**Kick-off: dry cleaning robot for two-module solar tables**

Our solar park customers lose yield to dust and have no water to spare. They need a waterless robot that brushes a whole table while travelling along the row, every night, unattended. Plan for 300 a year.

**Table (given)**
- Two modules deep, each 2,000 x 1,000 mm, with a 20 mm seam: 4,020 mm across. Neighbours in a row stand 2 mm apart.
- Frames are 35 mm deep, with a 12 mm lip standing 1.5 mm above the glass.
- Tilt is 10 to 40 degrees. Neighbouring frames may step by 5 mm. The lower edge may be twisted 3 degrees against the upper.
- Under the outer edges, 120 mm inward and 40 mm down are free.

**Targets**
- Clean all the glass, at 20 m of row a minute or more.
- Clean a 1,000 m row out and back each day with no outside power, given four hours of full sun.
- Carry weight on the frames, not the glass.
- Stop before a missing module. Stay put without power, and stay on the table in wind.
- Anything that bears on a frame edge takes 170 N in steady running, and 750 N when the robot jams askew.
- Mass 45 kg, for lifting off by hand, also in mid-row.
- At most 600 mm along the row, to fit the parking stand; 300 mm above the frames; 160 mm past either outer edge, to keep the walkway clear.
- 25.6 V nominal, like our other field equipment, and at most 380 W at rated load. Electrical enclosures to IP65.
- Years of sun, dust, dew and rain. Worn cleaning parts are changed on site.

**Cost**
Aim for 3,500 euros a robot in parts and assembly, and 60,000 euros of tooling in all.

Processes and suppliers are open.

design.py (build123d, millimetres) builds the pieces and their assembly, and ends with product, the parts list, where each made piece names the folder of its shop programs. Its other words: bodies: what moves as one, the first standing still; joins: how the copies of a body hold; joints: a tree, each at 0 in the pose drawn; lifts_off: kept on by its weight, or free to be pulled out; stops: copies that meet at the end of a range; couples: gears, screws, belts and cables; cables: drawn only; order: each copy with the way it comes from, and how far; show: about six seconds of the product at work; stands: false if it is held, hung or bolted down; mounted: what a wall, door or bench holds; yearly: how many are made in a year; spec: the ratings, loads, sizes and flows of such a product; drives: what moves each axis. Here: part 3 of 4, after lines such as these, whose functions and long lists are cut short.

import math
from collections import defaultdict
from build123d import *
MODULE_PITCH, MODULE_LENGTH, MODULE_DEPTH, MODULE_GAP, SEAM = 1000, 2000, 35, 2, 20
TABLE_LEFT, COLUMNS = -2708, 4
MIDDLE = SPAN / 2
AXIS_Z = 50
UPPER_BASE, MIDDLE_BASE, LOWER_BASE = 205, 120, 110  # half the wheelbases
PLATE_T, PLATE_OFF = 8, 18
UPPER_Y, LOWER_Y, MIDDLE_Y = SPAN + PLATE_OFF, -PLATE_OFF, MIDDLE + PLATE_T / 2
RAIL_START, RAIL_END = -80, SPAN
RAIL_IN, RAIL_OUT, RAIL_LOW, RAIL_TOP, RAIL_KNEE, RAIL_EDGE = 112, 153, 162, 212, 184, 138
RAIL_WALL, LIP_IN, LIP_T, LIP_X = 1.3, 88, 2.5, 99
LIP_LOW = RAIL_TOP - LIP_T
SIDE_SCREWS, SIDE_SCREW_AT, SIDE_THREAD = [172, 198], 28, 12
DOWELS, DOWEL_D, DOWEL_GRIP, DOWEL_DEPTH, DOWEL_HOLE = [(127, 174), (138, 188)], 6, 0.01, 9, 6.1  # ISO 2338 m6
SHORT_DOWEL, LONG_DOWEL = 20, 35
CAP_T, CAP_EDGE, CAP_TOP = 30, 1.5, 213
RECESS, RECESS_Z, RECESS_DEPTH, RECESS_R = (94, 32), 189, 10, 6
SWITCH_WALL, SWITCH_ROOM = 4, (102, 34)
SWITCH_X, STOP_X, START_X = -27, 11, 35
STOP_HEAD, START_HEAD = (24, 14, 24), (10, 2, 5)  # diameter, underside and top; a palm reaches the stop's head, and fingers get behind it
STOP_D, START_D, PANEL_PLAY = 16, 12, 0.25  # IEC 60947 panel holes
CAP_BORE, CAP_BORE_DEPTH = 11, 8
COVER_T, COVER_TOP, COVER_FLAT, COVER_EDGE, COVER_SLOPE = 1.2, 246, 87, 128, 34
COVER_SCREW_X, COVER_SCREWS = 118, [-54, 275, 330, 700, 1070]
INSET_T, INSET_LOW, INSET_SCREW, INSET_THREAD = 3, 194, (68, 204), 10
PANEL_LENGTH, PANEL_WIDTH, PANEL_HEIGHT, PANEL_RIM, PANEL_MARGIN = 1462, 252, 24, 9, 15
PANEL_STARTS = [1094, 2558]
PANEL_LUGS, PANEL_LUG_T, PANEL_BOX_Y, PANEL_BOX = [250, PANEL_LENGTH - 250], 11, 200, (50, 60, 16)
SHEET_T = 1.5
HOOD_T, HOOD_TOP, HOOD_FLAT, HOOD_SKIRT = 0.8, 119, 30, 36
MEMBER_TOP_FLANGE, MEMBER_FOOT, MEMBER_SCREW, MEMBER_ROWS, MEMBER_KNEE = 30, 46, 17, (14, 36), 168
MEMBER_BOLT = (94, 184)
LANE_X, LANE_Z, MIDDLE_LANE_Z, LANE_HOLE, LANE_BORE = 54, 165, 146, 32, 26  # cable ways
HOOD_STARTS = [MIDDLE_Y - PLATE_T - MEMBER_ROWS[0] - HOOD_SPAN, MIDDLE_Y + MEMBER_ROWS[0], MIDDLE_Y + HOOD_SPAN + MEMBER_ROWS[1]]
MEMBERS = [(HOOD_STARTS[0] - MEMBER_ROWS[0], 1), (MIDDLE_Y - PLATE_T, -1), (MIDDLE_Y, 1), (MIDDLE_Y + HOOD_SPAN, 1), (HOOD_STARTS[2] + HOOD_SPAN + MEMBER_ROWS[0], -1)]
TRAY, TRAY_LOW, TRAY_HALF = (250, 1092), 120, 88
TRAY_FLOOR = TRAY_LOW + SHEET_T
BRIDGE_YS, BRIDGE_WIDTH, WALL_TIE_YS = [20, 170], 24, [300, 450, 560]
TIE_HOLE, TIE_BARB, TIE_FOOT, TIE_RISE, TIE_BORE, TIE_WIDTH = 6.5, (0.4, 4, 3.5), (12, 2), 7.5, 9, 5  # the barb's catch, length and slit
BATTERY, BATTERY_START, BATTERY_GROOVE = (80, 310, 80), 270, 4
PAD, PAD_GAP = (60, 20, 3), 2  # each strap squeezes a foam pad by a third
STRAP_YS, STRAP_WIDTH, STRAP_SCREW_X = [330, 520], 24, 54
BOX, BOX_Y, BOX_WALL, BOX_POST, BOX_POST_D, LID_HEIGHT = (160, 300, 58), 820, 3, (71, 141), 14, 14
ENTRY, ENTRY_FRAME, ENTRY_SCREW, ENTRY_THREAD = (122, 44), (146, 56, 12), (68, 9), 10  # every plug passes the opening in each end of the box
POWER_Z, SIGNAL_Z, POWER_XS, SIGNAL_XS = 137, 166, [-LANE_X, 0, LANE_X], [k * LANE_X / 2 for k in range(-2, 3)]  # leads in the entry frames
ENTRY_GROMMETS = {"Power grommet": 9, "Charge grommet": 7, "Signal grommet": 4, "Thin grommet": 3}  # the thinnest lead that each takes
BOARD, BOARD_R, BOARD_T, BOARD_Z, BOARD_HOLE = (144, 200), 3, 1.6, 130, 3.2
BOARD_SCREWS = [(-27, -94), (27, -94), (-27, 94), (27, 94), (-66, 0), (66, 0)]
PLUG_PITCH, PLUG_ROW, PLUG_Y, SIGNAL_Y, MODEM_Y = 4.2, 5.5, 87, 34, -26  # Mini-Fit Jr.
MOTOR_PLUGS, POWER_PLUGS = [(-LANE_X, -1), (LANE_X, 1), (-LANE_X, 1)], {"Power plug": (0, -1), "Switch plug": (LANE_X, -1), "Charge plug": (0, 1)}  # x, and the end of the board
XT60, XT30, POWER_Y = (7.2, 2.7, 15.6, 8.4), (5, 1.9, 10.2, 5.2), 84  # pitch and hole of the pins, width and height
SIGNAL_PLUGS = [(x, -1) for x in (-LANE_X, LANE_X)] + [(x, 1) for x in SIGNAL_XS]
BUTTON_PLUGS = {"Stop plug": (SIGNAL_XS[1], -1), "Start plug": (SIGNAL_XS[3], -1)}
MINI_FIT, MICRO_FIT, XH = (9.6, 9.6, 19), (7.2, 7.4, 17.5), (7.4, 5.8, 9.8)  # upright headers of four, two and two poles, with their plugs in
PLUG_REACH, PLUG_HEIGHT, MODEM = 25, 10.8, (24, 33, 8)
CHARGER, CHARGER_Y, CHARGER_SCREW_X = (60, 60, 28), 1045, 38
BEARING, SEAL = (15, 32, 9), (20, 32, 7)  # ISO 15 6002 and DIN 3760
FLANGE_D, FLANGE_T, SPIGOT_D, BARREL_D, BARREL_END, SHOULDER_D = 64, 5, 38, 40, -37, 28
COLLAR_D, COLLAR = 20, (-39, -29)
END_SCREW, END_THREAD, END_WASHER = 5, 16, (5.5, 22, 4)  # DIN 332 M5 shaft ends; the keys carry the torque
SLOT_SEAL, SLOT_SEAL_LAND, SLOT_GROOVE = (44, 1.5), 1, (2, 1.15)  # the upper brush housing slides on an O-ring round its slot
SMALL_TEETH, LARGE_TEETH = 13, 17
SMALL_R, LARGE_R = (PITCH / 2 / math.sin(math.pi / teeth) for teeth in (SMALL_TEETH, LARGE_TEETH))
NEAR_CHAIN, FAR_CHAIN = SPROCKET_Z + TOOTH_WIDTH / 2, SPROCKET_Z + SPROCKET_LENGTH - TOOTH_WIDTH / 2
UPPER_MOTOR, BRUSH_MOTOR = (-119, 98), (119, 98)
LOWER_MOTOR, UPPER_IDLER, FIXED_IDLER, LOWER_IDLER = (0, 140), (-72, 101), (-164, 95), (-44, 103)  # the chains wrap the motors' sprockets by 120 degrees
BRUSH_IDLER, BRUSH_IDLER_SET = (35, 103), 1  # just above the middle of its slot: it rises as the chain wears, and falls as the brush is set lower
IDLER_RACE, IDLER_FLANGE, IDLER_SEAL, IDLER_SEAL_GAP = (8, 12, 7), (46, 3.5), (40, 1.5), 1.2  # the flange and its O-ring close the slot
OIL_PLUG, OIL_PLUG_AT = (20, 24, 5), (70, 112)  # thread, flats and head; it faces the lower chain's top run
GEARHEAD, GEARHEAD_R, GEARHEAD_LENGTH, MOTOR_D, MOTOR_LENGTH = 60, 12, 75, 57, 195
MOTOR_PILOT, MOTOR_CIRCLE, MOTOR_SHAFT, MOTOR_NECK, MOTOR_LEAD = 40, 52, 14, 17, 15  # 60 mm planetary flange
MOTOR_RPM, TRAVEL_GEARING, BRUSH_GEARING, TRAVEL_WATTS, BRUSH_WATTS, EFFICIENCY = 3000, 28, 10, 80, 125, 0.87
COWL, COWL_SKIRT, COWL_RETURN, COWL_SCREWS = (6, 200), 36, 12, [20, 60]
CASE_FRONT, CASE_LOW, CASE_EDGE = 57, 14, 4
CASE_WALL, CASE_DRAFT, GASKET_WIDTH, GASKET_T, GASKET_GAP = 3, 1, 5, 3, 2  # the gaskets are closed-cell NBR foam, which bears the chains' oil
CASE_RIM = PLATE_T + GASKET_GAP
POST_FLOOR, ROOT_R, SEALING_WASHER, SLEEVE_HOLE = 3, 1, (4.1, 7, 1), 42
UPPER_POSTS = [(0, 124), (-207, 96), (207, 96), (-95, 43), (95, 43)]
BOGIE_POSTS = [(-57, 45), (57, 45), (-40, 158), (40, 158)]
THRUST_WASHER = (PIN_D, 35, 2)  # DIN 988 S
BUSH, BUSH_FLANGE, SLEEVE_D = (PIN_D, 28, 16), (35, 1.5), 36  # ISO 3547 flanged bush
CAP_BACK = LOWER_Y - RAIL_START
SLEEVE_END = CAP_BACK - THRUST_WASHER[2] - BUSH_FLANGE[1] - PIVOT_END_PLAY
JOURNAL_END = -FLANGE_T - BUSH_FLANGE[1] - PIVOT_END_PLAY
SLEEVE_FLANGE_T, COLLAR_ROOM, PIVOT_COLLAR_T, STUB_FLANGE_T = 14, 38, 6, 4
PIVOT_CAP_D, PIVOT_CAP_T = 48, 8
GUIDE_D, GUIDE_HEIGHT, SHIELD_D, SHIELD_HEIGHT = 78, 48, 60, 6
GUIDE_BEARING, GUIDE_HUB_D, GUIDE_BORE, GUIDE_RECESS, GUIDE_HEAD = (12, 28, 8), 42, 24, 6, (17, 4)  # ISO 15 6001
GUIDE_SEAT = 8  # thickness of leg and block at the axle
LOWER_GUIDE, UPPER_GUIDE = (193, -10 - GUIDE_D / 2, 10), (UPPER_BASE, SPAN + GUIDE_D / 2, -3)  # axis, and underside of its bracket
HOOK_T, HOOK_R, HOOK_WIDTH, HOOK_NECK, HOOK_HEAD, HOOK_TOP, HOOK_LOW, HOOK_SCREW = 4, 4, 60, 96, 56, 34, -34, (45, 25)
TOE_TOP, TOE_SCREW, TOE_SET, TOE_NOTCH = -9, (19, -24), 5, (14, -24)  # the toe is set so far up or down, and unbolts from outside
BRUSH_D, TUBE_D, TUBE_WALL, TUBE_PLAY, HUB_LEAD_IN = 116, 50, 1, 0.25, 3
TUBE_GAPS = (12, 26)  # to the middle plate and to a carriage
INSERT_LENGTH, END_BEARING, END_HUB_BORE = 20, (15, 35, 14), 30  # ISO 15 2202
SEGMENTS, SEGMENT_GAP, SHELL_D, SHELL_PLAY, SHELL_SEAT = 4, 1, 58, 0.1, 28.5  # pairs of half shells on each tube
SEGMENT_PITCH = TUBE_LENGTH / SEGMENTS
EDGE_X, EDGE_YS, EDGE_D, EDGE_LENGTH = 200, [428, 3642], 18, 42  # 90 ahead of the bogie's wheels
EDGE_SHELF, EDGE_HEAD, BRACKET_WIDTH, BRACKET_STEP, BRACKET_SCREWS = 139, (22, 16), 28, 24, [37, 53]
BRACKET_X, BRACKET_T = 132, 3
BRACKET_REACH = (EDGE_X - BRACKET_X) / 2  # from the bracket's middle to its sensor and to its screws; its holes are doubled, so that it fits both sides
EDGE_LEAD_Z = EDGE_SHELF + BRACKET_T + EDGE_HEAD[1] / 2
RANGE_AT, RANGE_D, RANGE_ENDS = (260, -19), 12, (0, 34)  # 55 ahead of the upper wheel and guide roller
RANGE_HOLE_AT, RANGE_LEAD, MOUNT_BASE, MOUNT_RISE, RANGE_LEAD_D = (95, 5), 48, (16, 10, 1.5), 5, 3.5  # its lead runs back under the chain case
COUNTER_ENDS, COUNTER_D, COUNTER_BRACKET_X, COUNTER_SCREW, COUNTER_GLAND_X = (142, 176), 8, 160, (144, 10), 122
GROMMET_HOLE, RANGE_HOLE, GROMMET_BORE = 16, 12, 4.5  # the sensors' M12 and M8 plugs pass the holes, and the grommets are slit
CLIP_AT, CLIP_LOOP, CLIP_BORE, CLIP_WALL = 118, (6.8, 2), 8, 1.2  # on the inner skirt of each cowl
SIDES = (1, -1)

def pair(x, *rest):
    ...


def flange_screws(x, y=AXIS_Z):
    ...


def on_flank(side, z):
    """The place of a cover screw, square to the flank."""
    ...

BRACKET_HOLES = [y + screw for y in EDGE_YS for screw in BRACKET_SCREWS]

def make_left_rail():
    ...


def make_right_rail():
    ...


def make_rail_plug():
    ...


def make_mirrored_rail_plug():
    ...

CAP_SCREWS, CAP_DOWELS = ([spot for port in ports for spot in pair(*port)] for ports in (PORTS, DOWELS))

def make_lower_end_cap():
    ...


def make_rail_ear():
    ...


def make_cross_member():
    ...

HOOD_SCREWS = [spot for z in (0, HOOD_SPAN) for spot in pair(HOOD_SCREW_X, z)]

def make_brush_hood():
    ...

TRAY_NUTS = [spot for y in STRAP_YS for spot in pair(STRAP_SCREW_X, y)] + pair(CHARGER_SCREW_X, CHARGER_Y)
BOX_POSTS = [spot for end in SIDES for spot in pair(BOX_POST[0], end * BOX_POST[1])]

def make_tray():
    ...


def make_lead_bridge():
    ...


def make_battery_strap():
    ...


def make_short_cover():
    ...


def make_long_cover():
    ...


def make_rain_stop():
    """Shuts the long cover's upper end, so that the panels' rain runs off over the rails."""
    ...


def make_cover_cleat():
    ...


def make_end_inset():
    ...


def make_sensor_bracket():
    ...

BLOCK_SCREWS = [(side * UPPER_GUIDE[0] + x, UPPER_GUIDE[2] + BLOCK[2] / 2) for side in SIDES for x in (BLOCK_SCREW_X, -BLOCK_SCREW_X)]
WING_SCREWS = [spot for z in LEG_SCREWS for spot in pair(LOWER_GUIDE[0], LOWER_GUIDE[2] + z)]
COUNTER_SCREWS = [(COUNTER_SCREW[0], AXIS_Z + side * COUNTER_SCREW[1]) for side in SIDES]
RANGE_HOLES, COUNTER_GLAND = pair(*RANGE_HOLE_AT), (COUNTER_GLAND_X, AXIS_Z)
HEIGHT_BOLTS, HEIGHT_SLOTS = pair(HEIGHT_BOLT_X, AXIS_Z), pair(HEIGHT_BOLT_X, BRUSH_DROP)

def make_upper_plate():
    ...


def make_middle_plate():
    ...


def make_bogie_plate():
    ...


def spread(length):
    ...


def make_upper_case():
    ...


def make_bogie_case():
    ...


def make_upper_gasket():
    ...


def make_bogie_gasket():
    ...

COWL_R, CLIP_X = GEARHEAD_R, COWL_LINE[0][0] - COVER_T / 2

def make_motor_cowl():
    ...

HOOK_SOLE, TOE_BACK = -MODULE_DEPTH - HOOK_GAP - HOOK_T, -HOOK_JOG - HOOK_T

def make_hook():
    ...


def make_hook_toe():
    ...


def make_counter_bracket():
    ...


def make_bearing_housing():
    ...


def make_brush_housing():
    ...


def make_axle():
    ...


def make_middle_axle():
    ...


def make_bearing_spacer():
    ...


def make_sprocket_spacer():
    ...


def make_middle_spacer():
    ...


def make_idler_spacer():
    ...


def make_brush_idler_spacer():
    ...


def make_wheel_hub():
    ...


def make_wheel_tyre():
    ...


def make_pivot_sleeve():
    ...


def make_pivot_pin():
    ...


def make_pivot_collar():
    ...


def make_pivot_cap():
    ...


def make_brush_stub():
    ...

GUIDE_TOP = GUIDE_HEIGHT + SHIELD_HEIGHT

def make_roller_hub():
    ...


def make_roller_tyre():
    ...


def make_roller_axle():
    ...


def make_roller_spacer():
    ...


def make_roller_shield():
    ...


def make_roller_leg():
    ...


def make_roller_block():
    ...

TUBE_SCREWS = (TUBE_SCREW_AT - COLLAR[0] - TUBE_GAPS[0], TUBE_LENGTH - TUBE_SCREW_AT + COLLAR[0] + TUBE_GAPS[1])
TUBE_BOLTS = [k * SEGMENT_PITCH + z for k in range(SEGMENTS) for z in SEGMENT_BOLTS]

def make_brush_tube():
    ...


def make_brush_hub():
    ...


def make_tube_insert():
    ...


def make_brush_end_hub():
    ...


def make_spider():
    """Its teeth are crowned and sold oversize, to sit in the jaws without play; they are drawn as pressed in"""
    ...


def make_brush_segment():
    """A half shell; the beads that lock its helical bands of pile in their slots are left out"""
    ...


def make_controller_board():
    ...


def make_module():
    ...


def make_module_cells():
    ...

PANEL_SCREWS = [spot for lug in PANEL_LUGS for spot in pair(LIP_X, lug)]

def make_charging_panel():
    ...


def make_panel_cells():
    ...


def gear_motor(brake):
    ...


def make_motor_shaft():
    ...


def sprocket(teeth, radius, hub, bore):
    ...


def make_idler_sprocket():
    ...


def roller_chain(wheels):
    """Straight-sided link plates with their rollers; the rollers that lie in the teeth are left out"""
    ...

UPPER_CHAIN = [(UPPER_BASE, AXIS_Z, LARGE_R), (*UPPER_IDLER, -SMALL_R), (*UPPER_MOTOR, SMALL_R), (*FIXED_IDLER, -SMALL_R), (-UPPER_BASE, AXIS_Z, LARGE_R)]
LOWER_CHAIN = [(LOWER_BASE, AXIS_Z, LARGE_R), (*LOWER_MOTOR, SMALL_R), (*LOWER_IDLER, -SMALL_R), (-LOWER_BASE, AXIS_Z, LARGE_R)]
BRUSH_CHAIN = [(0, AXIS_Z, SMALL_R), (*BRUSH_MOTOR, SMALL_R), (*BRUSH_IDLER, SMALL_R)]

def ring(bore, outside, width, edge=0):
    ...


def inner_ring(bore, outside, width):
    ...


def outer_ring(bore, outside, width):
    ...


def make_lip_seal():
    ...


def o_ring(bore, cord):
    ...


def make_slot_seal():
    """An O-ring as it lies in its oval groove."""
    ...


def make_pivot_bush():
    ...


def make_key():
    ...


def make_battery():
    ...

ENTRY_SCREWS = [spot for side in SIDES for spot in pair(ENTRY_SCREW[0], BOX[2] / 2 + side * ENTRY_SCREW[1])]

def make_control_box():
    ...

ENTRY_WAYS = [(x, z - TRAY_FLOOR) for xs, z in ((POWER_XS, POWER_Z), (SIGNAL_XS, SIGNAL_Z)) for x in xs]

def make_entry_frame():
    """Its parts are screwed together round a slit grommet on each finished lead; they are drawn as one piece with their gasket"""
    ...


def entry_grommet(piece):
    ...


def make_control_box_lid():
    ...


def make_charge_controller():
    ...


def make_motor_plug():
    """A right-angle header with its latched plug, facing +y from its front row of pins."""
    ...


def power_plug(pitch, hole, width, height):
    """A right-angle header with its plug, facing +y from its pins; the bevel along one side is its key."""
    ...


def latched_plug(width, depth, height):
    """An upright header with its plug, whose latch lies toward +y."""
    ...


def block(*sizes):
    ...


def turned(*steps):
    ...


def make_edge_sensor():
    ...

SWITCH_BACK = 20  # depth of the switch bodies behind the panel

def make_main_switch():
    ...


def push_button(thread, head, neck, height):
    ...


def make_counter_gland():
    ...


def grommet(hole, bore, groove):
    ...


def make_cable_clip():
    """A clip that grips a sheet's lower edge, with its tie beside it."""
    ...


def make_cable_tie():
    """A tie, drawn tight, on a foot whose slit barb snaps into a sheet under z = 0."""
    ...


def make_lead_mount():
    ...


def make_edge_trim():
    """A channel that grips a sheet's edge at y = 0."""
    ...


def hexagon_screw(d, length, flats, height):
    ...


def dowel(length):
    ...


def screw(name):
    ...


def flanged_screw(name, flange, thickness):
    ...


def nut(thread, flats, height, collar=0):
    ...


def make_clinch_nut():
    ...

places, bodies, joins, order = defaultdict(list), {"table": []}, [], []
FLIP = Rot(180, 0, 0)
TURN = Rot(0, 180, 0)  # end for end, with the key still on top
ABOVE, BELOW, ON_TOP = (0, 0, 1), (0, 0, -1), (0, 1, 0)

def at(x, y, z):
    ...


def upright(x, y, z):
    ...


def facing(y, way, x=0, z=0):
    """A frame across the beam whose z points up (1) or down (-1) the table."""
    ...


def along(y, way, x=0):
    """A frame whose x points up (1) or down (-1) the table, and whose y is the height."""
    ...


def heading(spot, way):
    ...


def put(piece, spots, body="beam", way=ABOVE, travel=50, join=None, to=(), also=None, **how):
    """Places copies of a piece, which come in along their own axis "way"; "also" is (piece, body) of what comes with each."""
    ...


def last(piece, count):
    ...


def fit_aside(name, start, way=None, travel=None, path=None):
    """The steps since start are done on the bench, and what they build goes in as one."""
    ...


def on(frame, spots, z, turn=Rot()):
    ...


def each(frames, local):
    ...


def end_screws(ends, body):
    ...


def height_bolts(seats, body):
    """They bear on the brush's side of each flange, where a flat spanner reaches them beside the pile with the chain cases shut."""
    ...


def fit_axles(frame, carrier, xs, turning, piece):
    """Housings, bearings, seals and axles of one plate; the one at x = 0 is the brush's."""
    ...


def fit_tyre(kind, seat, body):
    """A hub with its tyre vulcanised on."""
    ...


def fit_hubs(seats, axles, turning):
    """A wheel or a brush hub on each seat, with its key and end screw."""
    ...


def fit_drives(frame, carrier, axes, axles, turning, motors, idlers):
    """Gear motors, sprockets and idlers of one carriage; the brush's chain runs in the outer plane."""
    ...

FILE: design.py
def fit_case(frame, carrier, kind, plate, posts):
    """A chain case on its gasket, with a sealing washer under each screw."""
    put(kind + " gasket", [frame * Pos(Z=PLATE_T)], carrier, travel=70, join="glue", to=plate)
    case = put(kind + " case", [frame], carrier, travel=70)
    put("Sealing washer", on(frame, posts, PLATE_T + POST_FLOOR), carrier, travel=70)
    put("Case screw", on(frame, posts, PLATE_T + POST_FLOOR + SEALING_WASHER[2]), carrier, travel=70)
    return case


def fit_rollers(end, carrier, x, y, z, bracket, turn):
    """Each roller is built on its bracket, and the two go onto the plate together."""
    for side, name in zip(SIDES, ("right", "left")):
        start, foot, body = len(order), upright(side * x, y, z - GUIDE_TOP), f"{end} {name} roller"
        hub = fit_tyre("Roller", foot, body)
        put("Roller outer ring", [foot * Pos(Z=GUIDE_RECESS)], body, BELOW, join="press", to=hub, also=("Roller inner ring", carrier))
        put("Roller spacer", [foot * Pos(Z=GUIDE_RECESS + GUIDE_BEARING[2])], carrier)
        put("Roller outer ring", [foot * Pos(Z=GUIDE_HEIGHT - GUIDE_BEARING[2])], body, join="press", to=hub, also=("Roller inner ring", carrier))
        axle, = put("Roller axle", [foot], carrier, BELOW, 70)
        joins.extend([race, axle, "press"] for race in last("Roller inner ring", 2))
        put("Roller shield", [foot * Pos(Z=GUIDE_HEIGHT)], carrier)
        put(bracket, [foot * Pos(Z=GUIDE_TOP)], carrier)
        end_screws([foot * Pos(Z=GUIDE_TOP + GUIDE_SEAT)], carrier)
        fit_aside(body, start, [0, turn, 0], 100)


def fit_hook(frame, y, way, carrier):
    put("Hook", [along(y, way)], carrier, (1, 0, 0), 90)
    put("Hook screw", on(frame, pair(*HOOK_SCREW), -HOOK_T, FLIP), carrier)


def fit_toe(y, way, carrier):
    seats = [along(y, way) * Pos(TOE_BACK, height, z) * Rot(0, -90, 0) for z, height in pair(*TOE_SCREW)]
    put("Hook toe", [along(y, way)], carrier, (-1, 0, 0), 100)
    put("Toe washer", seats, carrier)
    put("Toe screw", each(seats, Pos(Z=1.6)), carrier)


def fit_tube_screws(tube, stations):
    put("Tube screw", [tube * Location(Plane((side * TUBE_D / 2, 0, z), z_dir=(side, 0, 0))) for z in stations for side in SIDES], "brush", travel=20)


def fit_tube(tube, driven_ends):
    """A bare tube with an insert bonded and screwed into each driven end, plugged onto a spider of the middle support."""
    start, name = len(order), put("Brush tube", [tube], "brush")
    for z, turn in list(zip(TUBE_SCREWS, (TURN, Rot())))[:driven_ends]:
        put("Tube insert", [tube * Pos(Z=z) * turn * Pos(Z=-INSERT_LENGTH / 2)], "brush", travel=110, join="glue", to=name)
    fit_tube_screws(tube, TUBE_SCREWS[:driven_ends])
    fit_aside(name[0].replace("-", " ").lower(), start, heading(tube, ABOVE), 120)


def fit_hoods(stations, starts):
    """Cross members with their nuts and grommets, and the hoods that join them."""
    for y, way in stations:
        start, member, ways = len(order), along(y, way), 2 if places["Cross member"] else 3
        name = put("Cross member", [member])
        put("Clinch nut", [member * Pos(MEMBER_SCREW, LIP_LOW - SHEET_T, side * LIP_X) * Rot(90, 0, 0) for side in SIDES], travel=10, join="press", to=name)
        put("Cable way grommet", [member * Pos(0, z, x) * Rot(0, 90, 0) for x, z in [*pair(LANE_X, LANE_Z), (0, MIDDLE_LANE_Z)][:ways]], travel=10, join="snap", to=name)
        fit_aside(name[0].replace("-", " ").lower(), start, [0, 0, -1], 100)
    put("Brush hood", [facing(y, 1) for y in starts], way=(0, -1, 0))
    put("Tapping screw", [upright(x, y + z, HOOD_TOP - HOOD_T) * FLIP for y in starts for x, z in HOOD_SCREWS])


def screw_to_rails(stations):
    put("Sheet screw", [upright(side * LIP_X, y + way * MEMBER_SCREW, RAIL_TOP) for y, way in stations for side in SIDES])


def fit_segments(tubes):
    """Half shells go on from below, and the first of each pair is rolled round to the top; worn ones come off the same way, with the tubes in the robot."""
    seats, bolts = ([tube * Pos(Z=z) for tube in tubes for z in stations] for stations in ([k * SEGMENT_PITCH for k in range(SEGMENTS)], TUBE_BOLTS))
    put("Brush segment", seats, "brush", (0, -1, 0), 100, turn={"at": at(0, MIDDLE, AXIS_Z), "axis": [0, 1, 0], "angle": 180})
    put("Brush segment", each(seats, Rot(Z=180)), "brush", ON_TOP, 100)
    put("Segment bolt", each(bolts, Rot(90, 0, 0) * Pos(Z=SHELL_SEAT)), "brush", travel=80)
    put("Segment nut", each(bolts, Rot(-90, 0, 0) * Pos(Z=SHELL_SEAT)), "brush", path=[[0, 0, 26], [33, 0, 0], [33, 0, -33], [0, 0, -45], [100, 0, 0]])


UPPER, CENTRE, LOWER, BEAM = facing(UPPER_Y, 1), facing(MIDDLE_Y, -1), facing(LOWER_Y, -1), facing(0, 1)
WHEEL_SEAT = Pos(Z=COLLAR[0]) * TURN
wheels = {}

modules = [upright(TABLE_LEFT + (column + 0.5) * MODULE_PITCH, row * (MODULE_LENGTH + SEAM), 0) for column in range(COLUMNS) for row in (0, 1)]
put("Module", modules, "table", also=("Module cells", "table"))
robot_start = len(order)

# The two rails, joined by the lower hood's cross members and the lead bridges
rail_ends = [facing(RAIL_START, 1), facing(RAIL_END, -1)]
rails = put("Left rail", rail_ends[:1], way=(1, 0, 0)) + put("Right rail", rail_ends[:1], way=(-1, 0, 0))
for side, piece in zip(SIDES, ("Rail plug", "Mirrored rail plug")):
    plugs = put(piece, rail_ends, way=BELOW, join="glue", to=rails[::side])
    put("Frame screw", [end * Location(Plane((side * RAIL_IN, height, SIDE_SCREW_AT), z_dir=(-side, 0, 0))) for end in rail_ends for height in SIDE_SCREWS])
    for end, plug, pin in zip(rail_ends, plugs, ("Short dowel", "Long dowel")):
        put(pin, on(end, [(side * x, z) for x, z in DOWELS], DOWEL_DEPTH, FLIP), join="press", to=[plug])
start = len(order)
fit_hoods(MEMBERS[:2], HOOD_STARTS[:1])
fit_aside("lower hood", start, [0, 0, -1], 140)
screw_to_rails(MEMBERS[:2])
for number, y in enumerate(BRIDGE_YS):
    start, bridge = len(order), upright(0, y, LIP_LOW - SHEET_T) * Rot(Z=180 * number)
    name = put("Lead bridge", [bridge])
    put("Clinch nut", on(bridge, pair(LIP_X, 0), 0, FLIP), travel=10, join="press", to=name)
    put("Cable tie", [bridge * Pos(Z=SHEET_T), bridge * Pos(X=SWITCH_X) * TURN], travel=10, join="snap", to=name)
    fit_aside(f"lead bridge {number + 1}", start, [0, 0, -1], 70)
put("Sheet screw", [upright(side * LIP_X, y, RAIL_TOP) for y in BRIDGE_YS for side in SIDES])

# The tray with battery, charge controller and control box
start = len(order)
tray = put("Tray", [BEAM])
put("Clinch nut", [upright(x, y, TRAY_LOW) * FLIP for x, y in TRAY_NUTS], travel=10, join="press", to=tray)
put("Tray grommet", [upright(side * (TRAY_HALF - SHEET_T), EDGE_YS[0], EDGE_LEAD_Z) * Rot(0, side * 90, 0) for side in SIDES], travel=10, join="snap", to=tray)
put("Cable tie", [upright(side * (TRAY_HALF - SHEET_T), y, POWER_Z) * Rot(0, -side * 90, 0) for y in WALL_TIE_YS for side in SIDES], travel=10, join="snap", to=tray)
put("Edge trim", [upright(0, TRAY[0], TRAY_LOW + SHEET_T / 2)], way=(0, -1, 0), travel=12, join="clamp", to=tray)
put("Battery", [upright(0, BATTERY_START, TRAY_FLOOR)], travel=100)
for number, y in enumerate(STRAP_YS):
    strap_start = len(order)
    strap = put("Battery strap", [facing(y, 1, z=TRAY_FLOOR)], way=ON_TOP)
    put("Battery pad", [upright(0, y, TRAY_FLOOR + BATTERY[2] - BATTERY_GROOVE + PAD_GAP) * FLIP], travel=100, join="glue", to=strap)
    fit_aside(f"strap {number + 1}", strap_start, [0, 0, 1], 100)
put("Charge controller", [upright(0, CHARGER_Y, TRAY_FLOOR)], travel=100)
put("Sheet screw", [upright(x, y, TRAY_FLOOR + (2 if y == CHARGER_Y else SHEET_T)) for x, y in TRAY_NUTS], travel=100)
box_start, box, pcb = len(order), upright(0, BOX_Y, TRAY_FLOOR), upright(0, BOX_Y, BOARD_Z)
put("Control box", [box])
board_start = len(order)
board = put("Controller board", [pcb])

for piece, plugs, y in (("Motor plug", MOTOR_PLUGS, PLUG_Y), ("Signal plug", SIGNAL_PLUGS, SIGNAL_Y),
                        *[(piece, [plug], SIGNAL_Y) for piece, plug in BUTTON_PLUGS.items()], *[(piece, [plug], POWER_Y) for piece, plug in POWER_PLUGS.items()]):
    put(piece, [pcb * Pos(x, end * y, BOARD_T) * Rot(Z=90 - 90 * end) for x, end in plugs], join="solder", to=board)
put("Modem", on(pcb, [(0, MODEM_Y)], BOARD_T), join="solder", to=board)
fit_aside("controller", board_start, [0, 0, 1], 70)
put("Board screw", on(pcb, BOARD_SCREWS, BOARD_T), travel=70)
fit_aside("control box", box_start, [0, 0, 1], 100)
put("Frame screw", on(box, BOX_POSTS, -SHEET_T, FLIP))
fit_aside("tray", start, [0, 0, -1], 120)
put("Cover cleat", [facing(y, side) for y in COVER_SCREWS for side in SIDES], way=ON_TOP)
put("Frame screw", [upright(side * LIP_X, y, LIP_LOW - SHEET_T * (y > TRAY[0])) * FLIP for y in COVER_SCREWS for side in SIDES], travel=100)

# Row-end sensors
for y in EDGE_YS:
    for side in SIDES:
        start = len(order)
        put("Sensor bracket", [along(y, 1, side * (BRACKET_X + BRACKET_REACH))])
        put("Edge sensor", [upright(side * EDGE_X, y, EDGE_SHELF + BRACKET_T)])
        put("Edge sensor nut", [upright(side * EDGE_X, y, EDGE_SHELF) * FLIP])
        fit_aside(f"edge sensor {len(places['Edge sensor'])}", start, [0, 0, -1], 60)
put("Tapping screw", [upright(side * BRACKET_X, y, RAIL_LOW - BRACKET_T) * FLIP for y in BRACKET_HOLES for side in SIDES])

# The middle support is pushed against the lower hood's cross member, and the upper hoods are slid up to it, so that it passes no slot
start, turning = len(order), ["middle right wheels", "brush", "middle left wheels"]
put("Middle plate", [CENTRE])
axes, axles = fit_axles(CENTRE, "beam", [MIDDLE_BASE, 0, -MIDDLE_BASE], turning, "Middle axle")
fit_hubs(each(axes, WHEEL_SEAT), axles, turning)
put("Middle spacer", each(axes, Pos(Z=PLATE_T)), turning, travel=70)
fit_hubs(each(axes, Pos(Z=PLATE_T - COLLAR[0])), axles, turning)
fit_aside("middle support", start, path=[[0, 10, 0], [0, 0, -220]])
put("Wing screw", on(CENTRE, pair(*MEMBER_BOLT), PLATE_T + SHEET_T))
start = len(order)
fit_hoods(MEMBERS[2:], HOOD_STARTS[1:])
fit_aside("upper hoods", start, path=[[0, 120, 0], [0, 0, -140]])
for side, spot in zip(SIDES, on(CENTRE, pair(*MEMBER_BOLT), -SHEET_T, FLIP)):
    put("Middle nut", [spot], path=[[0, 40, 0], [-side * 30, 0, 0], [0, 0, 80]])
screw_to_rails(MEMBERS[2:])

# The brush tubes lie in the jig's vees until the carriages close the beam
tubes = [facing(MIDDLE + way * (PLATE_T / 2 + TUBE_GAPS[0]), way, z=AXIS_Z) for way in SIDES]
fit_tube(tubes[0], driven_ends=2)
fit_tube(tubes[1], driven_ends=1)

# The upper carriage, which follows the ears onto the dowels
put("Rail ear", [facing(RAIL_END, 1)])
put("Rail ear", [facing(UPPER_Y, -1)], way=BELOW)
start, turning = len(order), ["upper left wheel", "brush", "upper right wheel"]
plate = put("Upper plate", [UPPER])
put("Slot seal", on(UPPER, [(0, AXIS_Z)], SLOT_GROOVE[1] / 2), way=BELOW, travel=10)
axes, axles = fit_axles(UPPER, "beam", [UPPER_BASE, 0, -UPPER_BASE], turning, "Axle")
put("Range grommet", on(UPPER, RANGE_HOLES, 0), travel=12, join="snap", to=plate)
put("Counter gland", on(UPPER, [COUNTER_GLAND], 0, FLIP))
put("Counter bracket", [UPPER * Pos(Y=AXIS_Z) * Rot(90, 0, 0)], way=ON_TOP)
put("Bracket screw", on(UPPER, COUNTER_SCREWS, PLATE_T + SHEET_T))
counter = UPPER * Pos(0, AXIS_Z, NEAR_CHAIN) * Rot(0, 90, 0)
put("Tooth counter", [counter * Pos(Z=COUNTER_ENDS[0])], way=BELOW, travel=40)
put("Counter nut", [counter * Pos(Z=COUNTER_BRACKET_X) * Rot(Z=30), counter * Pos(Z=COUNTER_BRACKET_X - SHEET_T) * FLIP * Rot(Z=30)], travel=20)
fit_drives(UPPER, "beam", axes, axles, turning, [("Travel motor", UPPER_MOTOR, "upper motor"), ("Brush motor", BRUSH_MOTOR, "brush motor")],
           {"upper idler": UPPER_IDLER, "fixed idler": FIXED_IDLER, "brush idler": BRUSH_IDLER})
put("Upper chain", [UPPER * Pos(Z=NEAR_CHAIN)], in_place="opened")
put("Brush chain", [UPPER * Pos(Z=FAR_CHAIN)], in_place="opened")
put("Range sensor", on(UPPER, pair(*RANGE_AT), 0))
put("Range sensor nut", on(UPPER, pair(*RANGE_AT), PLATE_T))
fit_rollers("upper", "beam", *UPPER_GUIDE, "Roller block", 1)
put("Block screw", on(UPPER, BLOCK_SCREWS, 0, FLIP))
case = fit_case(UPPER, "beam", "Upper", plate, UPPER_POSTS)
MOUNT_Z = CASE_LOW + spread(RANGE_LEAD - CASE_RIM)
put("Lead mount", on(UPPER, pair(UPPER_BASE, MOUNT_Z), RANGE_LEAD, Rot(90 - CASE_DRAFT, 0, 0)), join="glue", to=case, path=[[0, 0, -1], [0, 30, 0]])
fit_hook(UPPER, UPPER_Y, -1, "beam")
fit_hubs(each(axes, WHEEL_SEAT), axles, turning)
cowls = on(UPPER, [UPPER_MOTOR, BRUSH_MOTOR], 0)
skirts = put("Motor cowl", cowls, way=ON_TOP, travel=70)
put("Cover screw", [cowl * Pos(0, GEARHEAD / 2 + COVER_T, -z) * Rot(-90, 0, 0) for cowl in cowls for z in COWL_SCREWS])
put("Cable clip", [cowl * Pos(side * CLIP_X, -COWL_SKIRT, -CLIP_AT) * Rot(0, 90 - 90 * side, 0) for cowl, side in zip(cowls, SIDES)], way=(0, -1, 0), travel=12, join="clamp", to=skirts)
fit_aside("upper carriage", start, [0, 1, 0], 240)
put("Rail screw", on(UPPER, CAP_SCREWS, PLATE_T))

# The lower end: the bogie on its pivot, under the end cap. Its case stays on in service: the chain is oiled through the plug, and set by the idler's nut beside it.
end_start, turning, pivot, cap = len(order), ["lower right wheel", "lower left wheel"], LOWER * Pos(Y=AXIS_Z), facing(RAIL_START, -1)
hanger = put("Lower end cap", [cap])
desk = cap * Pos(0, RECESS_Z, CAP_T - RECESS_DEPTH)
put("Main switch", [desk * Pos(SWITCH_X, 0)], join="snap", to=hanger)
put("Stop button", [desk * Pos(STOP_X, 0)])
put("Stop button nut", [desk * Pos(STOP_X, 0, -SWITCH_WALL) * FLIP])
put("Start button", [desk * Pos(START_X, 0)])
put("Switch nut", [desk * Pos(START_X, 0, -SWITCH_WALL) * FLIP * Rot(Z=30)])
dark = put("End inset", [cap * Pos(Z=-INSET_T)], way=BELOW)
put("Cover screw", on(cap, pair(*INSET_SCREW), -INSET_T, FLIP))
AERIAL, AERIAL_Z = (100, 18, 3), 230
put("Aerial", on(cap, [(0, AERIAL_Z)], -INSET_T, FLIP), join="glue", to=dark)
put("Pivot pin", [pivot], travel=110, join="press", to=hanger)
put("Pivot cap", [pivot * Pos(Z=CAP_BACK + CAP_T)])
put("Pivot screw", [pivot * Pos(Z=CAP_BACK + CAP_T + PIVOT_CAP_T)])
put("Thrust washer", [pivot * Pos(Z=CAP_BACK) * FLIP], travel=80)
start = len(order)
plate = put("Bogie plate", [LOWER], "bogie")
sleeve = put("Pivot sleeve", [pivot], "bogie", BELOW, 70)
put("Sleeve screw", on(LOWER, flange_screws(0), PLATE_T), "bogie")
put("Oil plug", on(LOWER, [OIL_PLUG_AT], 0, FLIP), "bogie")
put("Pivot bush", [pivot * Pos(Z=SLEEVE_END), pivot * Pos(Z=-FLANGE_T) * FLIP], "bogie", join="press", to=sleeve)
axes, axles = fit_axles(LOWER, "bogie", [LOWER_BASE, -LOWER_BASE], turning, "Axle")
fit_drives(LOWER, "bogie", axes, axles, turning, [("Travel motor", LOWER_MOTOR, "lower motor")], {"lower idler": LOWER_IDLER})
put("Lower chain", [LOWER * Pos(Z=NEAR_CHAIN)], "bogie", in_place="opened")
case = fit_case(LOWER, "bogie", "Bogie", plate, BOGIE_POSTS)
put("Sleeve grommet", [pivot * Pos(Z=CASE_FRONT - CASE_WALL)], "bogie", travel=10, join="snap", to=case)
fit_rollers("lower", "bogie", *LOWER_GUIDE, "Roller leg", -1)
put("Wing screw", on(LOWER, WING_SCREWS, 0, FLIP), "bogie")
fit_hook(LOWER, LOWER_Y, 1, "bogie")
fit_hubs(each(axes, WHEEL_SEAT), axles, turning)
fit_aside("bogie", start, [0, 1, 0], 130)
put("Pivot collar", [pivot * Pos(Z=JOURNAL_END) * TURN])
put("Pivot screw", [pivot * Pos(Z=JOURNAL_END - PIVOT_COLLAR_T) * TURN])
stub = put("Brush stub", [pivot * Pos(Z=-SLEEVE_FLANGE_T) * TURN], "bogie")
height_bolts(on(LOWER, HEIGHT_BOLTS, -SLEEVE_FLANGE_T - STUB_FLANGE_T, FLIP), "bogie")
put("End inner ring", [pivot * WHEEL_SEAT], "bogie", join="press", to=stub, also=("End outer ring", "brush"))
end_screws([pivot * WHEEL_SEAT * Pos(Z=END_BEARING[2])], "bogie")
put("Brush end hub", [pivot * WHEEL_SEAT], "brush", join="press", to=last("End outer ring", 1))
fit_aside("lower end", end_start, [0, -1, 0], 300)
put("Rail screw", on(cap, CAP_SCREWS, CAP_T - CAP_BORE_DEPTH))
fit_tube_screws(tubes[1], TUBE_SCREWS[1:])
fit_segments(tubes)
fit_toe(UPPER_Y, -1, "beam")
fit_toe(LOWER_Y, 1, "bogie")

# The finished leads are laid from the box outward and plugged in; then the box is closed round them
entries = [facing(BOX_Y + end * BOX[1] / 2, end, z=TRAY_FLOOR) for end in SIDES]
POWER, CHARGE, SIGNAL, THIN = ENTRY_GROMMETS
for entry, grommets in zip(entries, ([POWER, CHARGE, POWER, SIGNAL, THIN, THIN, SIGNAL, SIGNAL], [POWER, POWER, POWER, SIGNAL, SIGNAL, THIN, SIGNAL, SIGNAL])):
    start, name = len(order), put("Entry frame", [entry])
    for piece in dict.fromkeys(grommets):
        put(piece, on(entry, [way for way, kind in zip(ENTRY_WAYS, grommets) if kind == piece], 0), travel=15, join="snap", to=name)
    fit_aside(name[0].replace("-", " ").lower(), start, [0, 0, 1], 100)
put("Lid screw", [spot for entry in entries for spot in on(entry, ENTRY_SCREWS, ENTRY_FRAME[2])], travel=22)
put("Control box lid", [box * Pos(Z=BOX[2] + LID_HEIGHT) * FLIP], way=BELOW)
put("Lid screw", on(box, BOX_POSTS, BOX[2] + LID_HEIGHT - POST_FLOOR))

# Charging panels and covers; then the robot is driven onto the table from the end of the row
panels = [upright(0, y, RAIL_TOP + PANEL_HEIGHT) for y in PANEL_STARTS]
joins += [[frame, cells, "glue"] for frame, cells in zip(put("Charging panel", panels, also=("Panel cells", "beam")), last("Panel cells", 2))]
put("Panel screw", [spot for panel in panels for spot in on(panel, PANEL_SCREWS, -PANEL_HEIGHT - LIP_T, FLIP)], travel=100)
put("Rain stop", [facing(PANEL_STARTS[0], -1)], way=ON_TOP, join="glue", to=["Charging panel-1"])
put("Short cover", [BEAM], way=ON_TOP)
put("Long cover", [BEAM], way=ON_TOP)
put("Cover screw", [BEAM * on_flank(side, y) for y in COVER_SCREWS for side in SIDES])
fit_aside("robot", robot_start, [1, 0, 0], 1600)

# These screws have a locking patch, which also seals the holes that run through into a chain case.
# The wheels' housings and the gear motors are bedded on flange sealant.
LOCKED = {"Frame screw": "ISO7380 M5x12", "Sheet screw": "ISO7380 M5x8", "Motor screw": "ISO7380 M5x16", "Block screw": "ISO7380 M5x20", "Shaft screw": "ISO7380 M5x16", "Hook screw": "ISO7380 M6x12",
          "Wing screw": "ISO7380 M6x20", "Rail screw": "ISO4762 M6x40", "Pivot screw": "ISO10642 M8x20", "Case screw": "ISO4762 M4x10", "Cover screw": "ISO7380 M4x10", "Bracket screw": "ISO7380 M4x8",
          "Board screw": "ISO7380 M3x6", "Sleeve screw": "ISO7380 M5x16", "Height bolt": "ISO4017 M5x16", "Toe screw": "ISO4017 M6x10", "Idler screw": "ISO4017 M8x35", "Brush idler screw": "ISO4017 M8x50"}
SCREWS = {**LOCKED, "Segment bolt": "ISO4762 M4x65", "Lid screw": "ISO4762 M4x20", "Tapping screw": "TAPPING 3.5x9.5"}


def copies(piece, shape=None):
    shape = shape or screw(SCREWS[piece])
    return [spot * shape for spot in places[piece]]


if __name__ == "__main__":
    assembly = Compound(children=[
        *copies("Module", make_module()),  # Module
        *copies("Module cells", make_module_cells()),  # Module cells
        *copies("Left rail", make_left_rail()),  # Left rail
        *copies("Right rail", make_right_rail()),  # Right rail
        *copies("Rail plug", make_rail_plug()),  # Rail plug
        *copies("Mirrored rail plug", make_mirrored_rail_plug()),  # Mirrored rail plug
        *copies("Lower end cap", make_lower_end_cap()),  # Lower end cap
        *copies("Rail ear", make_rail_ear()),  # Rail ear
        *copies("Cross member", make_cross_member()),  # Cross member
        *copies("Brush hood", make_brush_hood()),  # Brush hood
        *copies("Tray", make_tray()),  # Tray
        *copies("Lead bridge", make_lead_bridge()),  # Lead bridge
        *copies("Battery strap", make_battery_strap()),  # Battery strap
        *copies("Short cover", make_short_cover()),  # Short cover
        *copies("Long cover", make_long_cover()),  # Long cover
        *copies("Rain stop", make_rain_stop()),  # Rain stop
        *copies("Cover cleat", make_cover_cleat()),  # Cover cleat
        *copies("End inset", make_end_inset()),  # End inset
        *copies("Sensor bracket", make_sensor_bracket()),  # Sensor bracket
        *copies("Upper plate", make_upper_plate()),  # Upper plate
        *copies("Middle plate", make_middle_plate()),  # Middle plate
        *copies("Bogie plate", make_bogie_plate()),  # Bogie plate
        *copies("Upper case", make_upper_case()),  # Upper case
        *copies("Bogie case", make_bogie_case()),  # Bogie case
        *copies("Upper gasket", make_upper_gasket()),  # Upper gasket
        *copies("Bogie gasket", make_bogie_gasket()),  # Bogie gasket
        *copies("Motor cowl", make_motor_cowl()),  # Motor cowl
        *copies("Hook", make_hook()),  # Hook
        *copies("Hook toe", make_hook_toe()),  # Hook toe
        *copies("Counter bracket", make_counter_bracket()),  # Counter bracket
        *copies("Bearing housing", make_bearing_housing()),  # Bearing housing
        *copies("Brush housing", make_brush_housing()),  # Brush housing
        *copies("Axle", make_axle()),  # Axle
        *copies("Middle axle", make_middle_axle()),  # Middle axle
        *copies("Bearing spacer", make_bearing_spacer()),  # Bearing spacer
        *copies("Sprocket spacer", make_sprocket_spacer()),  # Sprocket spacer
        *copies("Middle spacer", make_middle_spacer()),  # Middle spacer
        *copies("Idler spacer", make_idler_spacer()),  # Idler spacer
        *copies("Brush idler spacer", make_brush_idler_spacer()),  # Brush idler spacer
        *copies("Wheel hub", make_wheel_hub()),  # Wheel hub
        *copies("Wheel tyre", make_wheel_tyre()),  # Wheel tyre
        *copies("Pivot sleeve", make_pivot_sleeve()),  # Pivot sleeve
        *copies("Pivot pin", make_pivot_pin()),  # Pivot pin
        *copies("Pivot collar", make_pivot_collar()),  # Pivot collar
        *copies("Pivot cap", make_pivot_cap()),  # Pivot cap
        *copies("Roller hub", make_roller_hub()),  # Roller hub
        *copies("Roller tyre", make_roller_tyre()),  # Roller tyre
        *copies("Roller axle", make_roller_axle()),  # Roller axle
        *copies("Roller spacer", make_roller_spacer()),  # Roller spacer
        *copies("Roller shield", make_roller_shield()),  # Roller shield
        *copies("Roller leg", make_roller_leg()),  # Roller leg
        *copies("Roller block", make_roller_block()),  # Roller block
        *copies("Brush tube", make_brush_tube()),  # Brush tube
        *copies("Brush hub", make_brush_hub()),  # Brush hub
        *copies("Tube insert", make_tube_insert()),  # Tube insert
        *copies("Brush end hub", make_brush_end_hub()),  # Brush end hub
        *copies("Brush stub", make_brush_stub()),  # Brush stub
        *copies("Controller board", make_controller_board()),  # Controller board
        *copies("Brush segment", make_brush_segment()),  # Brush segment
        *copies("Spider", make_spider()),  # Spider
        *copies("Charging panel", make_charging_panel()),  # Charging panel
        *copies("Panel cells", make_panel_cells()),  # Panel cells
        *copies("Travel motor", gear_motor(brake=True)),  # Travel motor
        *copies("Travel motor shaft", make_motor_shaft()),  # Travel motor shaft
        *copies("Brush motor", gear_motor(brake=False)),  # Brush motor
        *copies("Brush motor shaft", make_motor_shaft()),  # Brush motor shaft
        *copies("Motor sprocket", sprocket(SMALL_TEETH, SMALL_R, 26, MOTOR_SHAFT)),  # Motor sprocket
        *copies("Axle sprocket", sprocket(LARGE_TEETH, LARGE_R, 30, BEARING[0])),  # Axle sprocket
        *copies("Brush sprocket", sprocket(SMALL_TEETH, SMALL_R, 26, BEARING[0])),  # Brush sprocket
        *copies("Idler sprocket", make_idler_sprocket()),  # Idler sprocket
        *copies("Idler race", ring(*IDLER_RACE)),  # Idler race
        *copies("Upper chain", roller_chain(UPPER_CHAIN)),  # Upper chain
        *copies("Lower chain", roller_chain(LOWER_CHAIN)),  # Lower chain
        *copies("Brush chain", roller_chain(BRUSH_CHAIN)),  # Brush chain
        *copies("Bearing inner ring", inner_ring(*BEARING)),  # Bearing inner ring
        *copies("Bearing outer ring", outer_ring(*BEARING)),  # Bearing outer ring
        *copies("Roller inner ring", inner_ring(*GUIDE_BEARING)),  # Roller inner ring
        *copies("Roller outer ring", outer_ring(*GUIDE_BEARING)),  # Roller outer ring
        *copies("End inner ring", inner_ring(*END_BEARING)),  # End inner ring
        *copies("End outer ring", outer_ring(*END_BEARING)),  # End outer ring
        *copies("Lip seal", make_lip_seal()),  # Lip seal
        *copies("Pivot bush", make_pivot_bush()),  # Pivot bush
        *copies("Thrust washer", ring(*THRUST_WASHER)),  # Thrust washer
        *copies("Key", make_key()),  # Key
        *copies("Battery", make_battery()),  # Battery
        *copies("Control box", make_control_box()),  # Control box
        *copies("Control box lid", make_control_box_lid()),  # Control box lid
        *copies("Entry frame", make_entry_frame()),  # Entry frame
        *copies("Power grommet", entry_grommet(POWER)),  # Power grommet
        *copies("Charge grommet", entry_grommet(CHARGE)),  # Charge grommet
        *copies("Signal grommet", entry_grommet(SIGNAL)),  # Signal grommet
        *copies("Thin grommet", entry_grommet(THIN)),  # Thin grommet
        *copies("Charge controller", make_charge_controller()),  # Charge controller
        *copies("Motor plug", make_motor_plug()),  # Motor plug
        *copies("Power plug", power_plug(*XT60)),  # Power plug
        *copies("Switch plug", power_plug(*XT60)),  # Switch plug
        *copies("Charge plug", power_plug(*XT30)),  # Charge plug
        *copies("Signal plug", latched_plug(*MINI_FIT)),  # Signal plug
        *copies("Stop plug", latched_plug(*MICRO_FIT)),  # Stop plug
        *copies("Start plug", block(*XH)),  # Start plug
        *copies("Modem", block(*MODEM)),  # Modem
        *copies("Aerial", block(*AERIAL)),  # Aerial
        *copies("Edge sensor", make_edge_sensor()),  # Edge sensor
        *copies("Range sensor", turned((RANGE_D, *RANGE_ENDS))),  # Range sensor
        *copies("Tooth counter", turned((COUNTER_D, 0, COUNTER_ENDS[1] - COUNTER_ENDS[0]))),  # Tooth counter
        *copies("Main switch", make_main_switch()),  # Main switch
        *copies("Stop button", push_button(STOP_D, *STOP_HEAD)),  # Stop button
        *copies("Start button", push_button(START_D, *START_HEAD)),  # Start button
        *copies("Counter gland", make_counter_gland()),  # Counter gland
        *copies("Oil plug", hexagon_screw(OIL_PLUG[0], PLATE_T, *OIL_PLUG[1:])),  # Oil plug
        *copies("Cable way grommet", grommet(LANE_HOLE, LANE_BORE, SHEET_T)),  # Cable way grommet
        *copies("Tray grommet", grommet(GROMMET_HOLE, GROMMET_BORE, SHEET_T)),  # Tray grommet
        *copies("Range grommet", grommet(RANGE_HOLE, GROMMET_BORE, PLATE_T)),  # Range grommet
        *copies("Sleeve grommet", grommet(SLEEVE_HOLE, SLEEVE_D - 1, CASE_WALL)),  # Sleeve grommet
        *copies("Cable clip", make_cable_clip()),  # Cable clip
        *copies("Cable tie", make_cable_tie()),  # Cable tie
        *copies("Lead mount", make_lead_mount()),  # Lead mount
        *copies("Edge trim", make_edge_trim()),  # Edge trim
        *copies("Battery pad", block(*PAD)),  # Battery pad
        *copies("Idler seal", o_ring(*IDLER_SEAL)),  # Idler seal
        *copies("Slot seal", make_slot_seal()),  # Slot seal
        *copies("Sealing washer", ring(*SEALING_WASHER)),  # Sealing washer
        *copies("Edge sensor nut", nut(EDGE_D, 22, 4)),  # Edge sensor nut
        *copies("Range sensor nut", nut(RANGE_D, 18, 6)),  # Range sensor nut
        *copies("Counter nut", nut(COUNTER_D, 13, 4)),  # Counter nut
        *copies("Switch nut", nut(START_D, 14, 3)),  # Switch nut
        *copies("Stop button nut", nut(STOP_D, 19, 3)),  # Stop button nut
        *copies("Idler nut", nut(8, 13, 6.8)),  # Idler nut
        *copies("Middle nut", nut(6, 10, 5.2, 1.8)),  # Middle nut
        *copies("Segment nut", nut(4, 7, 3.2, 1.8)),  # Segment nut
        *copies("Clinch nut", make_clinch_nut()),  # Clinch nut
        *copies("End washer", ring(*END_WASHER)),  # End washer
        *copies("Idler washer", ring(8.4, 16, 1.6)),  # Idler washer
        *copies("Height washer", ring(5.3, 10, 1)),  # Height washer
        *copies("Toe washer", ring(6.4, 12, 1.6)),  # Toe washer
        *copies("Short dowel", dowel(SHORT_DOWEL)),  # Short dowel
        *copies("Long dowel", dowel(LONG_DOWEL)),  # Long dowel
        *copies("Frame screw"),  # Frame screw
        *copies("Sheet screw"),  # Sheet screw
        *copies("Bracket screw"),  # Bracket screw
        *copies("Tube screw", flanged_screw("ISO7380 M4x10", 9.4, 0.8)),  # Tube screw
        *copies("Panel screw", flanged_screw("ISO7380 M5x12", 11.8, 1)),  # Panel screw
        *copies("Motor screw"),  # Motor screw
        *copies("Block screw"),  # Block screw
        *copies("Shaft screw"),  # Shaft screw
        *copies("Hook screw"),  # Hook screw
        *copies("Wing screw"),  # Wing screw
        *copies("Rail screw"),  # Rail screw
        *copies("Idler screw"),  # Idler screw
        *copies("Brush idler screw"),  # Brush idler screw
        *copies("Height bolt"),  # Height bolt
        *copies("Sleeve screw"),  # Sleeve screw
        *copies("Segment bolt"),  # Segment bolt
        *copies("Toe screw"),  # Toe screw
        *copies("Pivot screw"),  # Pivot screw
        *copies("Case screw"),  # Case screw
        *copies("Lid screw"),  # Lid screw
        *copies("Cover screw"),  # Cover screw
        *copies("Board screw"),  # Board screw
        *copies("Tapping screw"),  # Tapping screw
    ])


def lead(d, *corners, start="beam"):
    """A cable from corner to corner, with bends of four diameters' radius where there is room."""
    points = [Vector(at(*corner)) for corner in corners]
    ways = [(b - a).normalized() for a, b in zip(points, points[1:])]
    through = [(points[0], ways[0])]
    for k, (corner, before, after) in enumerate(zip(points[1:], ways, ways[1:])):
        half = math.radians(before.get_angle(after)) / 2
        room = [(points[n] - corner).length * (0.95 if n in (0, len(ways)) else 0.48) for n in (k, k + 2)]
        reach = min(max(4 * d * math.tan(half), 3 * d), *room)
        crown = corner + (after - before).normalized() * reach * math.tan(half / 2)
        through += [(corner - before * reach, before), (crown, (before + after).normalized()), (corner + after * reach, after)]
    through.append((points[-1], ways[-1]))
    return {"d": d, "finish": "black rubber", "through": [[start if k < 2 else "beam", [round(v, 2) for v in point], [round(v, 4) for v in way]] for k, (point, way) in enumerate(through)]}


def to_signal_plug(x, end, sizes=MINI_FIT):
    y = BOX_Y + end * SIGNAL_Y
    return [(x, y, SIGNAL_Z), (x, y, BOARD_Z + BOARD_T + sizes[2])]


def to_side_plug(x, end):
    return (x, BOX_Y + end * (PLUG_Y + PLUG_REACH), POWER_Z)


def over_battery(across, up, x):
    """A thin lead at its place in the bundle on top of the bridges, and on to its grommet."""
    z = LIP_LOW + TIE_RISE + up
    return [(across, BRIDGE_YS[0] - 20, z), (across, BRIDGE_YS[1] + 30, z), (x, 300, 211), (x, 590, 211), (x, 640, SIGNAL_Z)]

def along_the_tray(side):
    """A power lead through the ties on one wall, to its plug."""
    return [(side * WALL_LANE, WALL_TIE_YS[0] - 32, POWER_Z), (side * WALL_LANE, WALL_TIE_YS[-1] + 26, POWER_Z), (side * LANE_X, 633, POWER_Z), to_side_plug(side * LANE_X, -1)]


def down_the_beam(x, z, gland):
    return [(x, 1080, z), (gland, 1000, SIGNAL_Z), *to_signal_plug(gland, 1)]


def panel_lead(panel, end):
    return (0, PANEL_STARTS[panel] + PANEL_BOX_Y + end * PANEL_BOX[1] / 2, PANEL_LEAD_Z)


# Ends and lanes of the cables
DESK_Y, PANEL_LEAD_Z, MOTOR_LANE_Z, SENSOR_LANE_Z, SENSOR_LANE = RAIL_START - CAP_T + RECESS_DEPTH + SWITCH_WALL + SWITCH_BACK, 222, LANE_Z - 7, LANE_Z + 5, 7
MOTOR_TAIL, UPPER_LEAD_Z, LOWER_LEAD_Z = MOTOR_LENGTH + 10, UPPER_MOTOR[1] + MOTOR_LEAD, LOWER_MOTOR[1] + MOTOR_LEAD
CLIP_LANE, CLIP_Y, CLIP_Z = BRUSH_MOTOR[0] - CLIP_X - CLIP_LOOP[0], UPPER_Y - CLIP_AT, BRUSH_MOTOR[1] - COWL_SKIRT + CLIP_LOOP[1]
WALL_LANE, HUNG_Z, RANGE_LEAD_Z = TRAY_HALF - SHEET_T - TIE_RISE, LIP_LOW - SHEET_T - TIE_RISE, MOUNT_Z - MOUNT_RISE

# Supply rails
#   PV      two panels in series, 24 V 4.6 A at full power and 32 V open on a cold day, to the buck-boost charge controller, which feeds BAT with 28.4 V through a 7.5 A fuse
#   BAT     battery 25.6 V 15 Ah, 2 x 4 mm2 soldered into an XT60 plug, 30 A fuse, then the loop of 2 x 4 mm2 and its XT60 plug through the main switch
#   24V     behind the main switch, 2 A fuse, with an electrolytic capacitor that damps the surge at switching on: step-down converter, both buttons, and a load switch that feeds the sensors (0.3 A) only during a run
#   ARMED   from 24V through the stop button and the controller's run switch: contactor's coil, both brakes, precharge of VM, and the gate drivers' 12 V
#   VM      behind the DC contactor, 15 A rated and 30 A peak, watched by the microcontroller: three bridges, fused 10, 10 and 15 A, each with a comparator that trips it
#   5V, 3V3 from the step-down converter, 1 A: microcontroller and modem, and the Hall sensors during a run; parked, the robot draws about 0.2 W
# Each gear motor has one hybrid cable (two cores of 0.75 mm2 a phase, each on its own pole; Hall sensors; brake) to its own bridge: travel 8.4 A peak, brush 13 A peak.
# The Hall cores have their own screen, on the plug's second ground pole, and each reaches the microcontroller through 1k and 10 nF with a pair of clamp diodes.
# The stop button opens the contactor, takes the gate drivers' supply away and sets the brakes, which hold when unpowered; none of the three depends on another.
# Four row-end sensors, two range sensors and the tooth counter each have a four-core lead to an input of the board, all with one pin-out; each button has a two-core lead and a plug of its own.
# The leads of motors and sensors end there in rectangular Mini-Fit plugs, which pass the cable ways.
# The leading range sensor loses the frame's edge 55 before the upper wheel and roller reach a gap, and the robot stops in 40 from full speed.
# Where the row-end sensors lose the glass while it still sees an edge, the robot is on the rails of a stand or bridge, which belong to the table
cables = [
    lead(9, (0, BATTERY_START + BATTERY[1] + 14, POWER_Z), to_side_plug(0, -1)),
    lead(9, (SWITCH_X, DESK_Y, RECESS_Z), (SWITCH_X, -62, RECESS_Z), (SWITCH_X, -30, HUNG_Z), (SWITCH_X, BRIDGE_YS[0] + 30, HUNG_Z), (-SWITCH_X, BRIDGE_YS[1] - 30, HUNG_Z), (-SWITCH_X, BRIDGE_YS[1] + 30, HUNG_Z), *along_the_tray(1)),
    lead(9, (0, LOWER_Y + MOTOR_TAIL, LOWER_LEAD_Z), (0, LOWER_Y + MOTOR_TAIL + 30, LOWER_LEAD_Z), *along_the_tray(-1), start="bogie"),
    *[lead(4, (x, DESK_Y, RECESS_Z), (x, -60, RECESS_Z), *over_battery(side * 2.1, -1, gland), *to_signal_plug(gland, end, sizes))
      for x, side, (gland, end), sizes in ((STOP_X, -1, BUTTON_PLUGS["Stop plug"], MICRO_FIT), (START_X, 1, BUTTON_PLUGS["Start plug"], XH))],
    lead(3, (0, RAIL_START + INSET_T + AERIAL[2], AERIAL_Z), (0, -50, AERIAL_Z), *over_battery(0, 2.5, 0), (0, BOX_Y + MODEM_Y, SIGNAL_Z), (0, BOX_Y + MODEM_Y, BOARD_Z + BOARD_T + MODEM[2])),
    lead(7, (0, CHARGER_Y - CHARGER[1] / 2, POWER_Z), to_side_plug(0, 1)),
    lead(6, panel_lead(0, -1), (0, 1235, PANEL_LEAD_Z), (0, 1160, POWER_Z + 1), (0, CHARGER_Y + CHARGER[1] / 2, POWER_Z + 1)),
    lead(6, panel_lead(1, -1), (0, 2690, PANEL_LEAD_Z), (0, 2620, 203), (0, 2490, 203), (0, 2420, PANEL_LEAD_Z), panel_lead(0, 1)),
    lead(4, (-COUNTER_ENDS[0], UPPER_Y + NEAR_CHAIN, AXIS_Z), (-COUNTER_GLAND_X, UPPER_Y + NEAR_CHAIN, AXIS_Z), (-COUNTER_GLAND_X, 4000, AXIS_Z), (-CLIP_LANE, 3975, AXIS_Z),
         (-CLIP_LANE, CLIP_Y + 25, CLIP_Z - 2), (-CLIP_LANE, CLIP_Y - 30, CLIP_Z - 2), (-LANE_X, 3850, LANE_Z + 9), *down_the_beam(-LANE_X, LANE_Z + 9, SIGNAL_XS[1]))]
for side, range_gland in zip(SIDES, (SIGNAL_XS[3], 0)):
    head, lane, probe, hole, motor = side * (EDGE_X - EDGE_HEAD[0] / 2), side * LANE_X, side * RANGE_AT[0], side * RANGE_HOLE_AT[0], side * BRUSH_MOTOR[0]
    cables += [
        lead(9, (motor, UPPER_Y - MOTOR_TAIL, UPPER_LEAD_Z), (motor, 3790, UPPER_LEAD_Z), (lane, 3700, MOTOR_LANE_Z), (lane, 1075, MOTOR_LANE_Z), (lane, 1010, POWER_Z), to_side_plug(lane, 1)),
        lead(4, (head, EDGE_YS[0], EDGE_LEAD_Z), (side * 66, EDGE_YS[0], EDGE_LEAD_Z), (side * 66, 480, EDGE_LEAD_Z), (lane, 570, SIGNAL_Z), *to_signal_plug(lane, -1)),
        lead(4, (head, EDGE_YS[1], EDGE_LEAD_Z), (side * 72, EDGE_YS[1], EDGE_LEAD_Z), (side * 72, 3590, EDGE_LEAD_Z), (lane + side * SENSOR_LANE, 3500, SENSOR_LANE_Z), *down_the_beam(lane + side * SENSOR_LANE, SENSOR_LANE_Z, lane)),
        lead(RANGE_LEAD_D, (probe, UPPER_Y + RANGE_ENDS[1], RANGE_AT[1]), (probe, UPPER_Y + RANGE_LEAD, RANGE_AT[1]), (probe, UPPER_Y + RANGE_LEAD, RANGE_LEAD_Z), (side * (UPPER_BASE - 20), UPPER_Y + RANGE_LEAD, RANGE_LEAD_Z),
             (hole, UPPER_Y + RANGE_LEAD, RANGE_HOLE_AT[1]), (hole, UPPER_Y - 13, RANGE_HOLE_AT[1]),
             (side * CLIP_LANE, UPPER_Y - 13, CLIP_Z + 2), (side * CLIP_LANE, CLIP_Y - 18, CLIP_Z + 2), (lane - side * SENSOR_LANE, 3864, SENSOR_LANE_Z), *down_the_beam(lane - side * SENSOR_LANE, SENSOR_LANE_Z, range_gland))]


def made(material, finish, *pieces):
    return {piece: {"folder": piece.lower().replace(" ", "_"), "material": material, "finish": finish} for piece in pieces}


def bought(name, material, finish, grams=None, threads=(), **more):
    return {"bought": name, "material": material, "finish": finish, **({"grams": grams} if grams else {}), **({"threads": list(threads)} if threads else {}), **more}


def thread(d, pitch, start, end, male=False):
    return {"male": male, "d": d, "pitch": pitch, "from": list(start), "to": list(end)}


def on_axis(d, pitch, start, end, male=False):
    return [thread(d, pitch, (0, 0, start), (0, 0, end), male)]


def hinge(name, carrier, place, axis=(0, 1, 0), **more):
    return {"name": name, "type": "hinge", "on": carrier, "moves": name, "at": at(*place), "axis": list(axis), **more}


def chained(follower, driver, chain, **more):
    return {"follows": follower, "drive": driver, "between": [wheels[follower], wheels[driver]], "belt": chain + "-1", **more}


def drive(joint, motor, number, watts, ratio, brake):
    rated = watts / (MOTOR_RPM * math.pi / 30) * ratio * EFFICIENCY
    return {"joint": joint, "by": [f"{motor}-{number}", f"{motor} shaft-{number}"], "rated": round(rated, 1), "peak": round(2 * rated, 1), "speed": round(6 * MOTOR_RPM / ratio), "brake": brake}
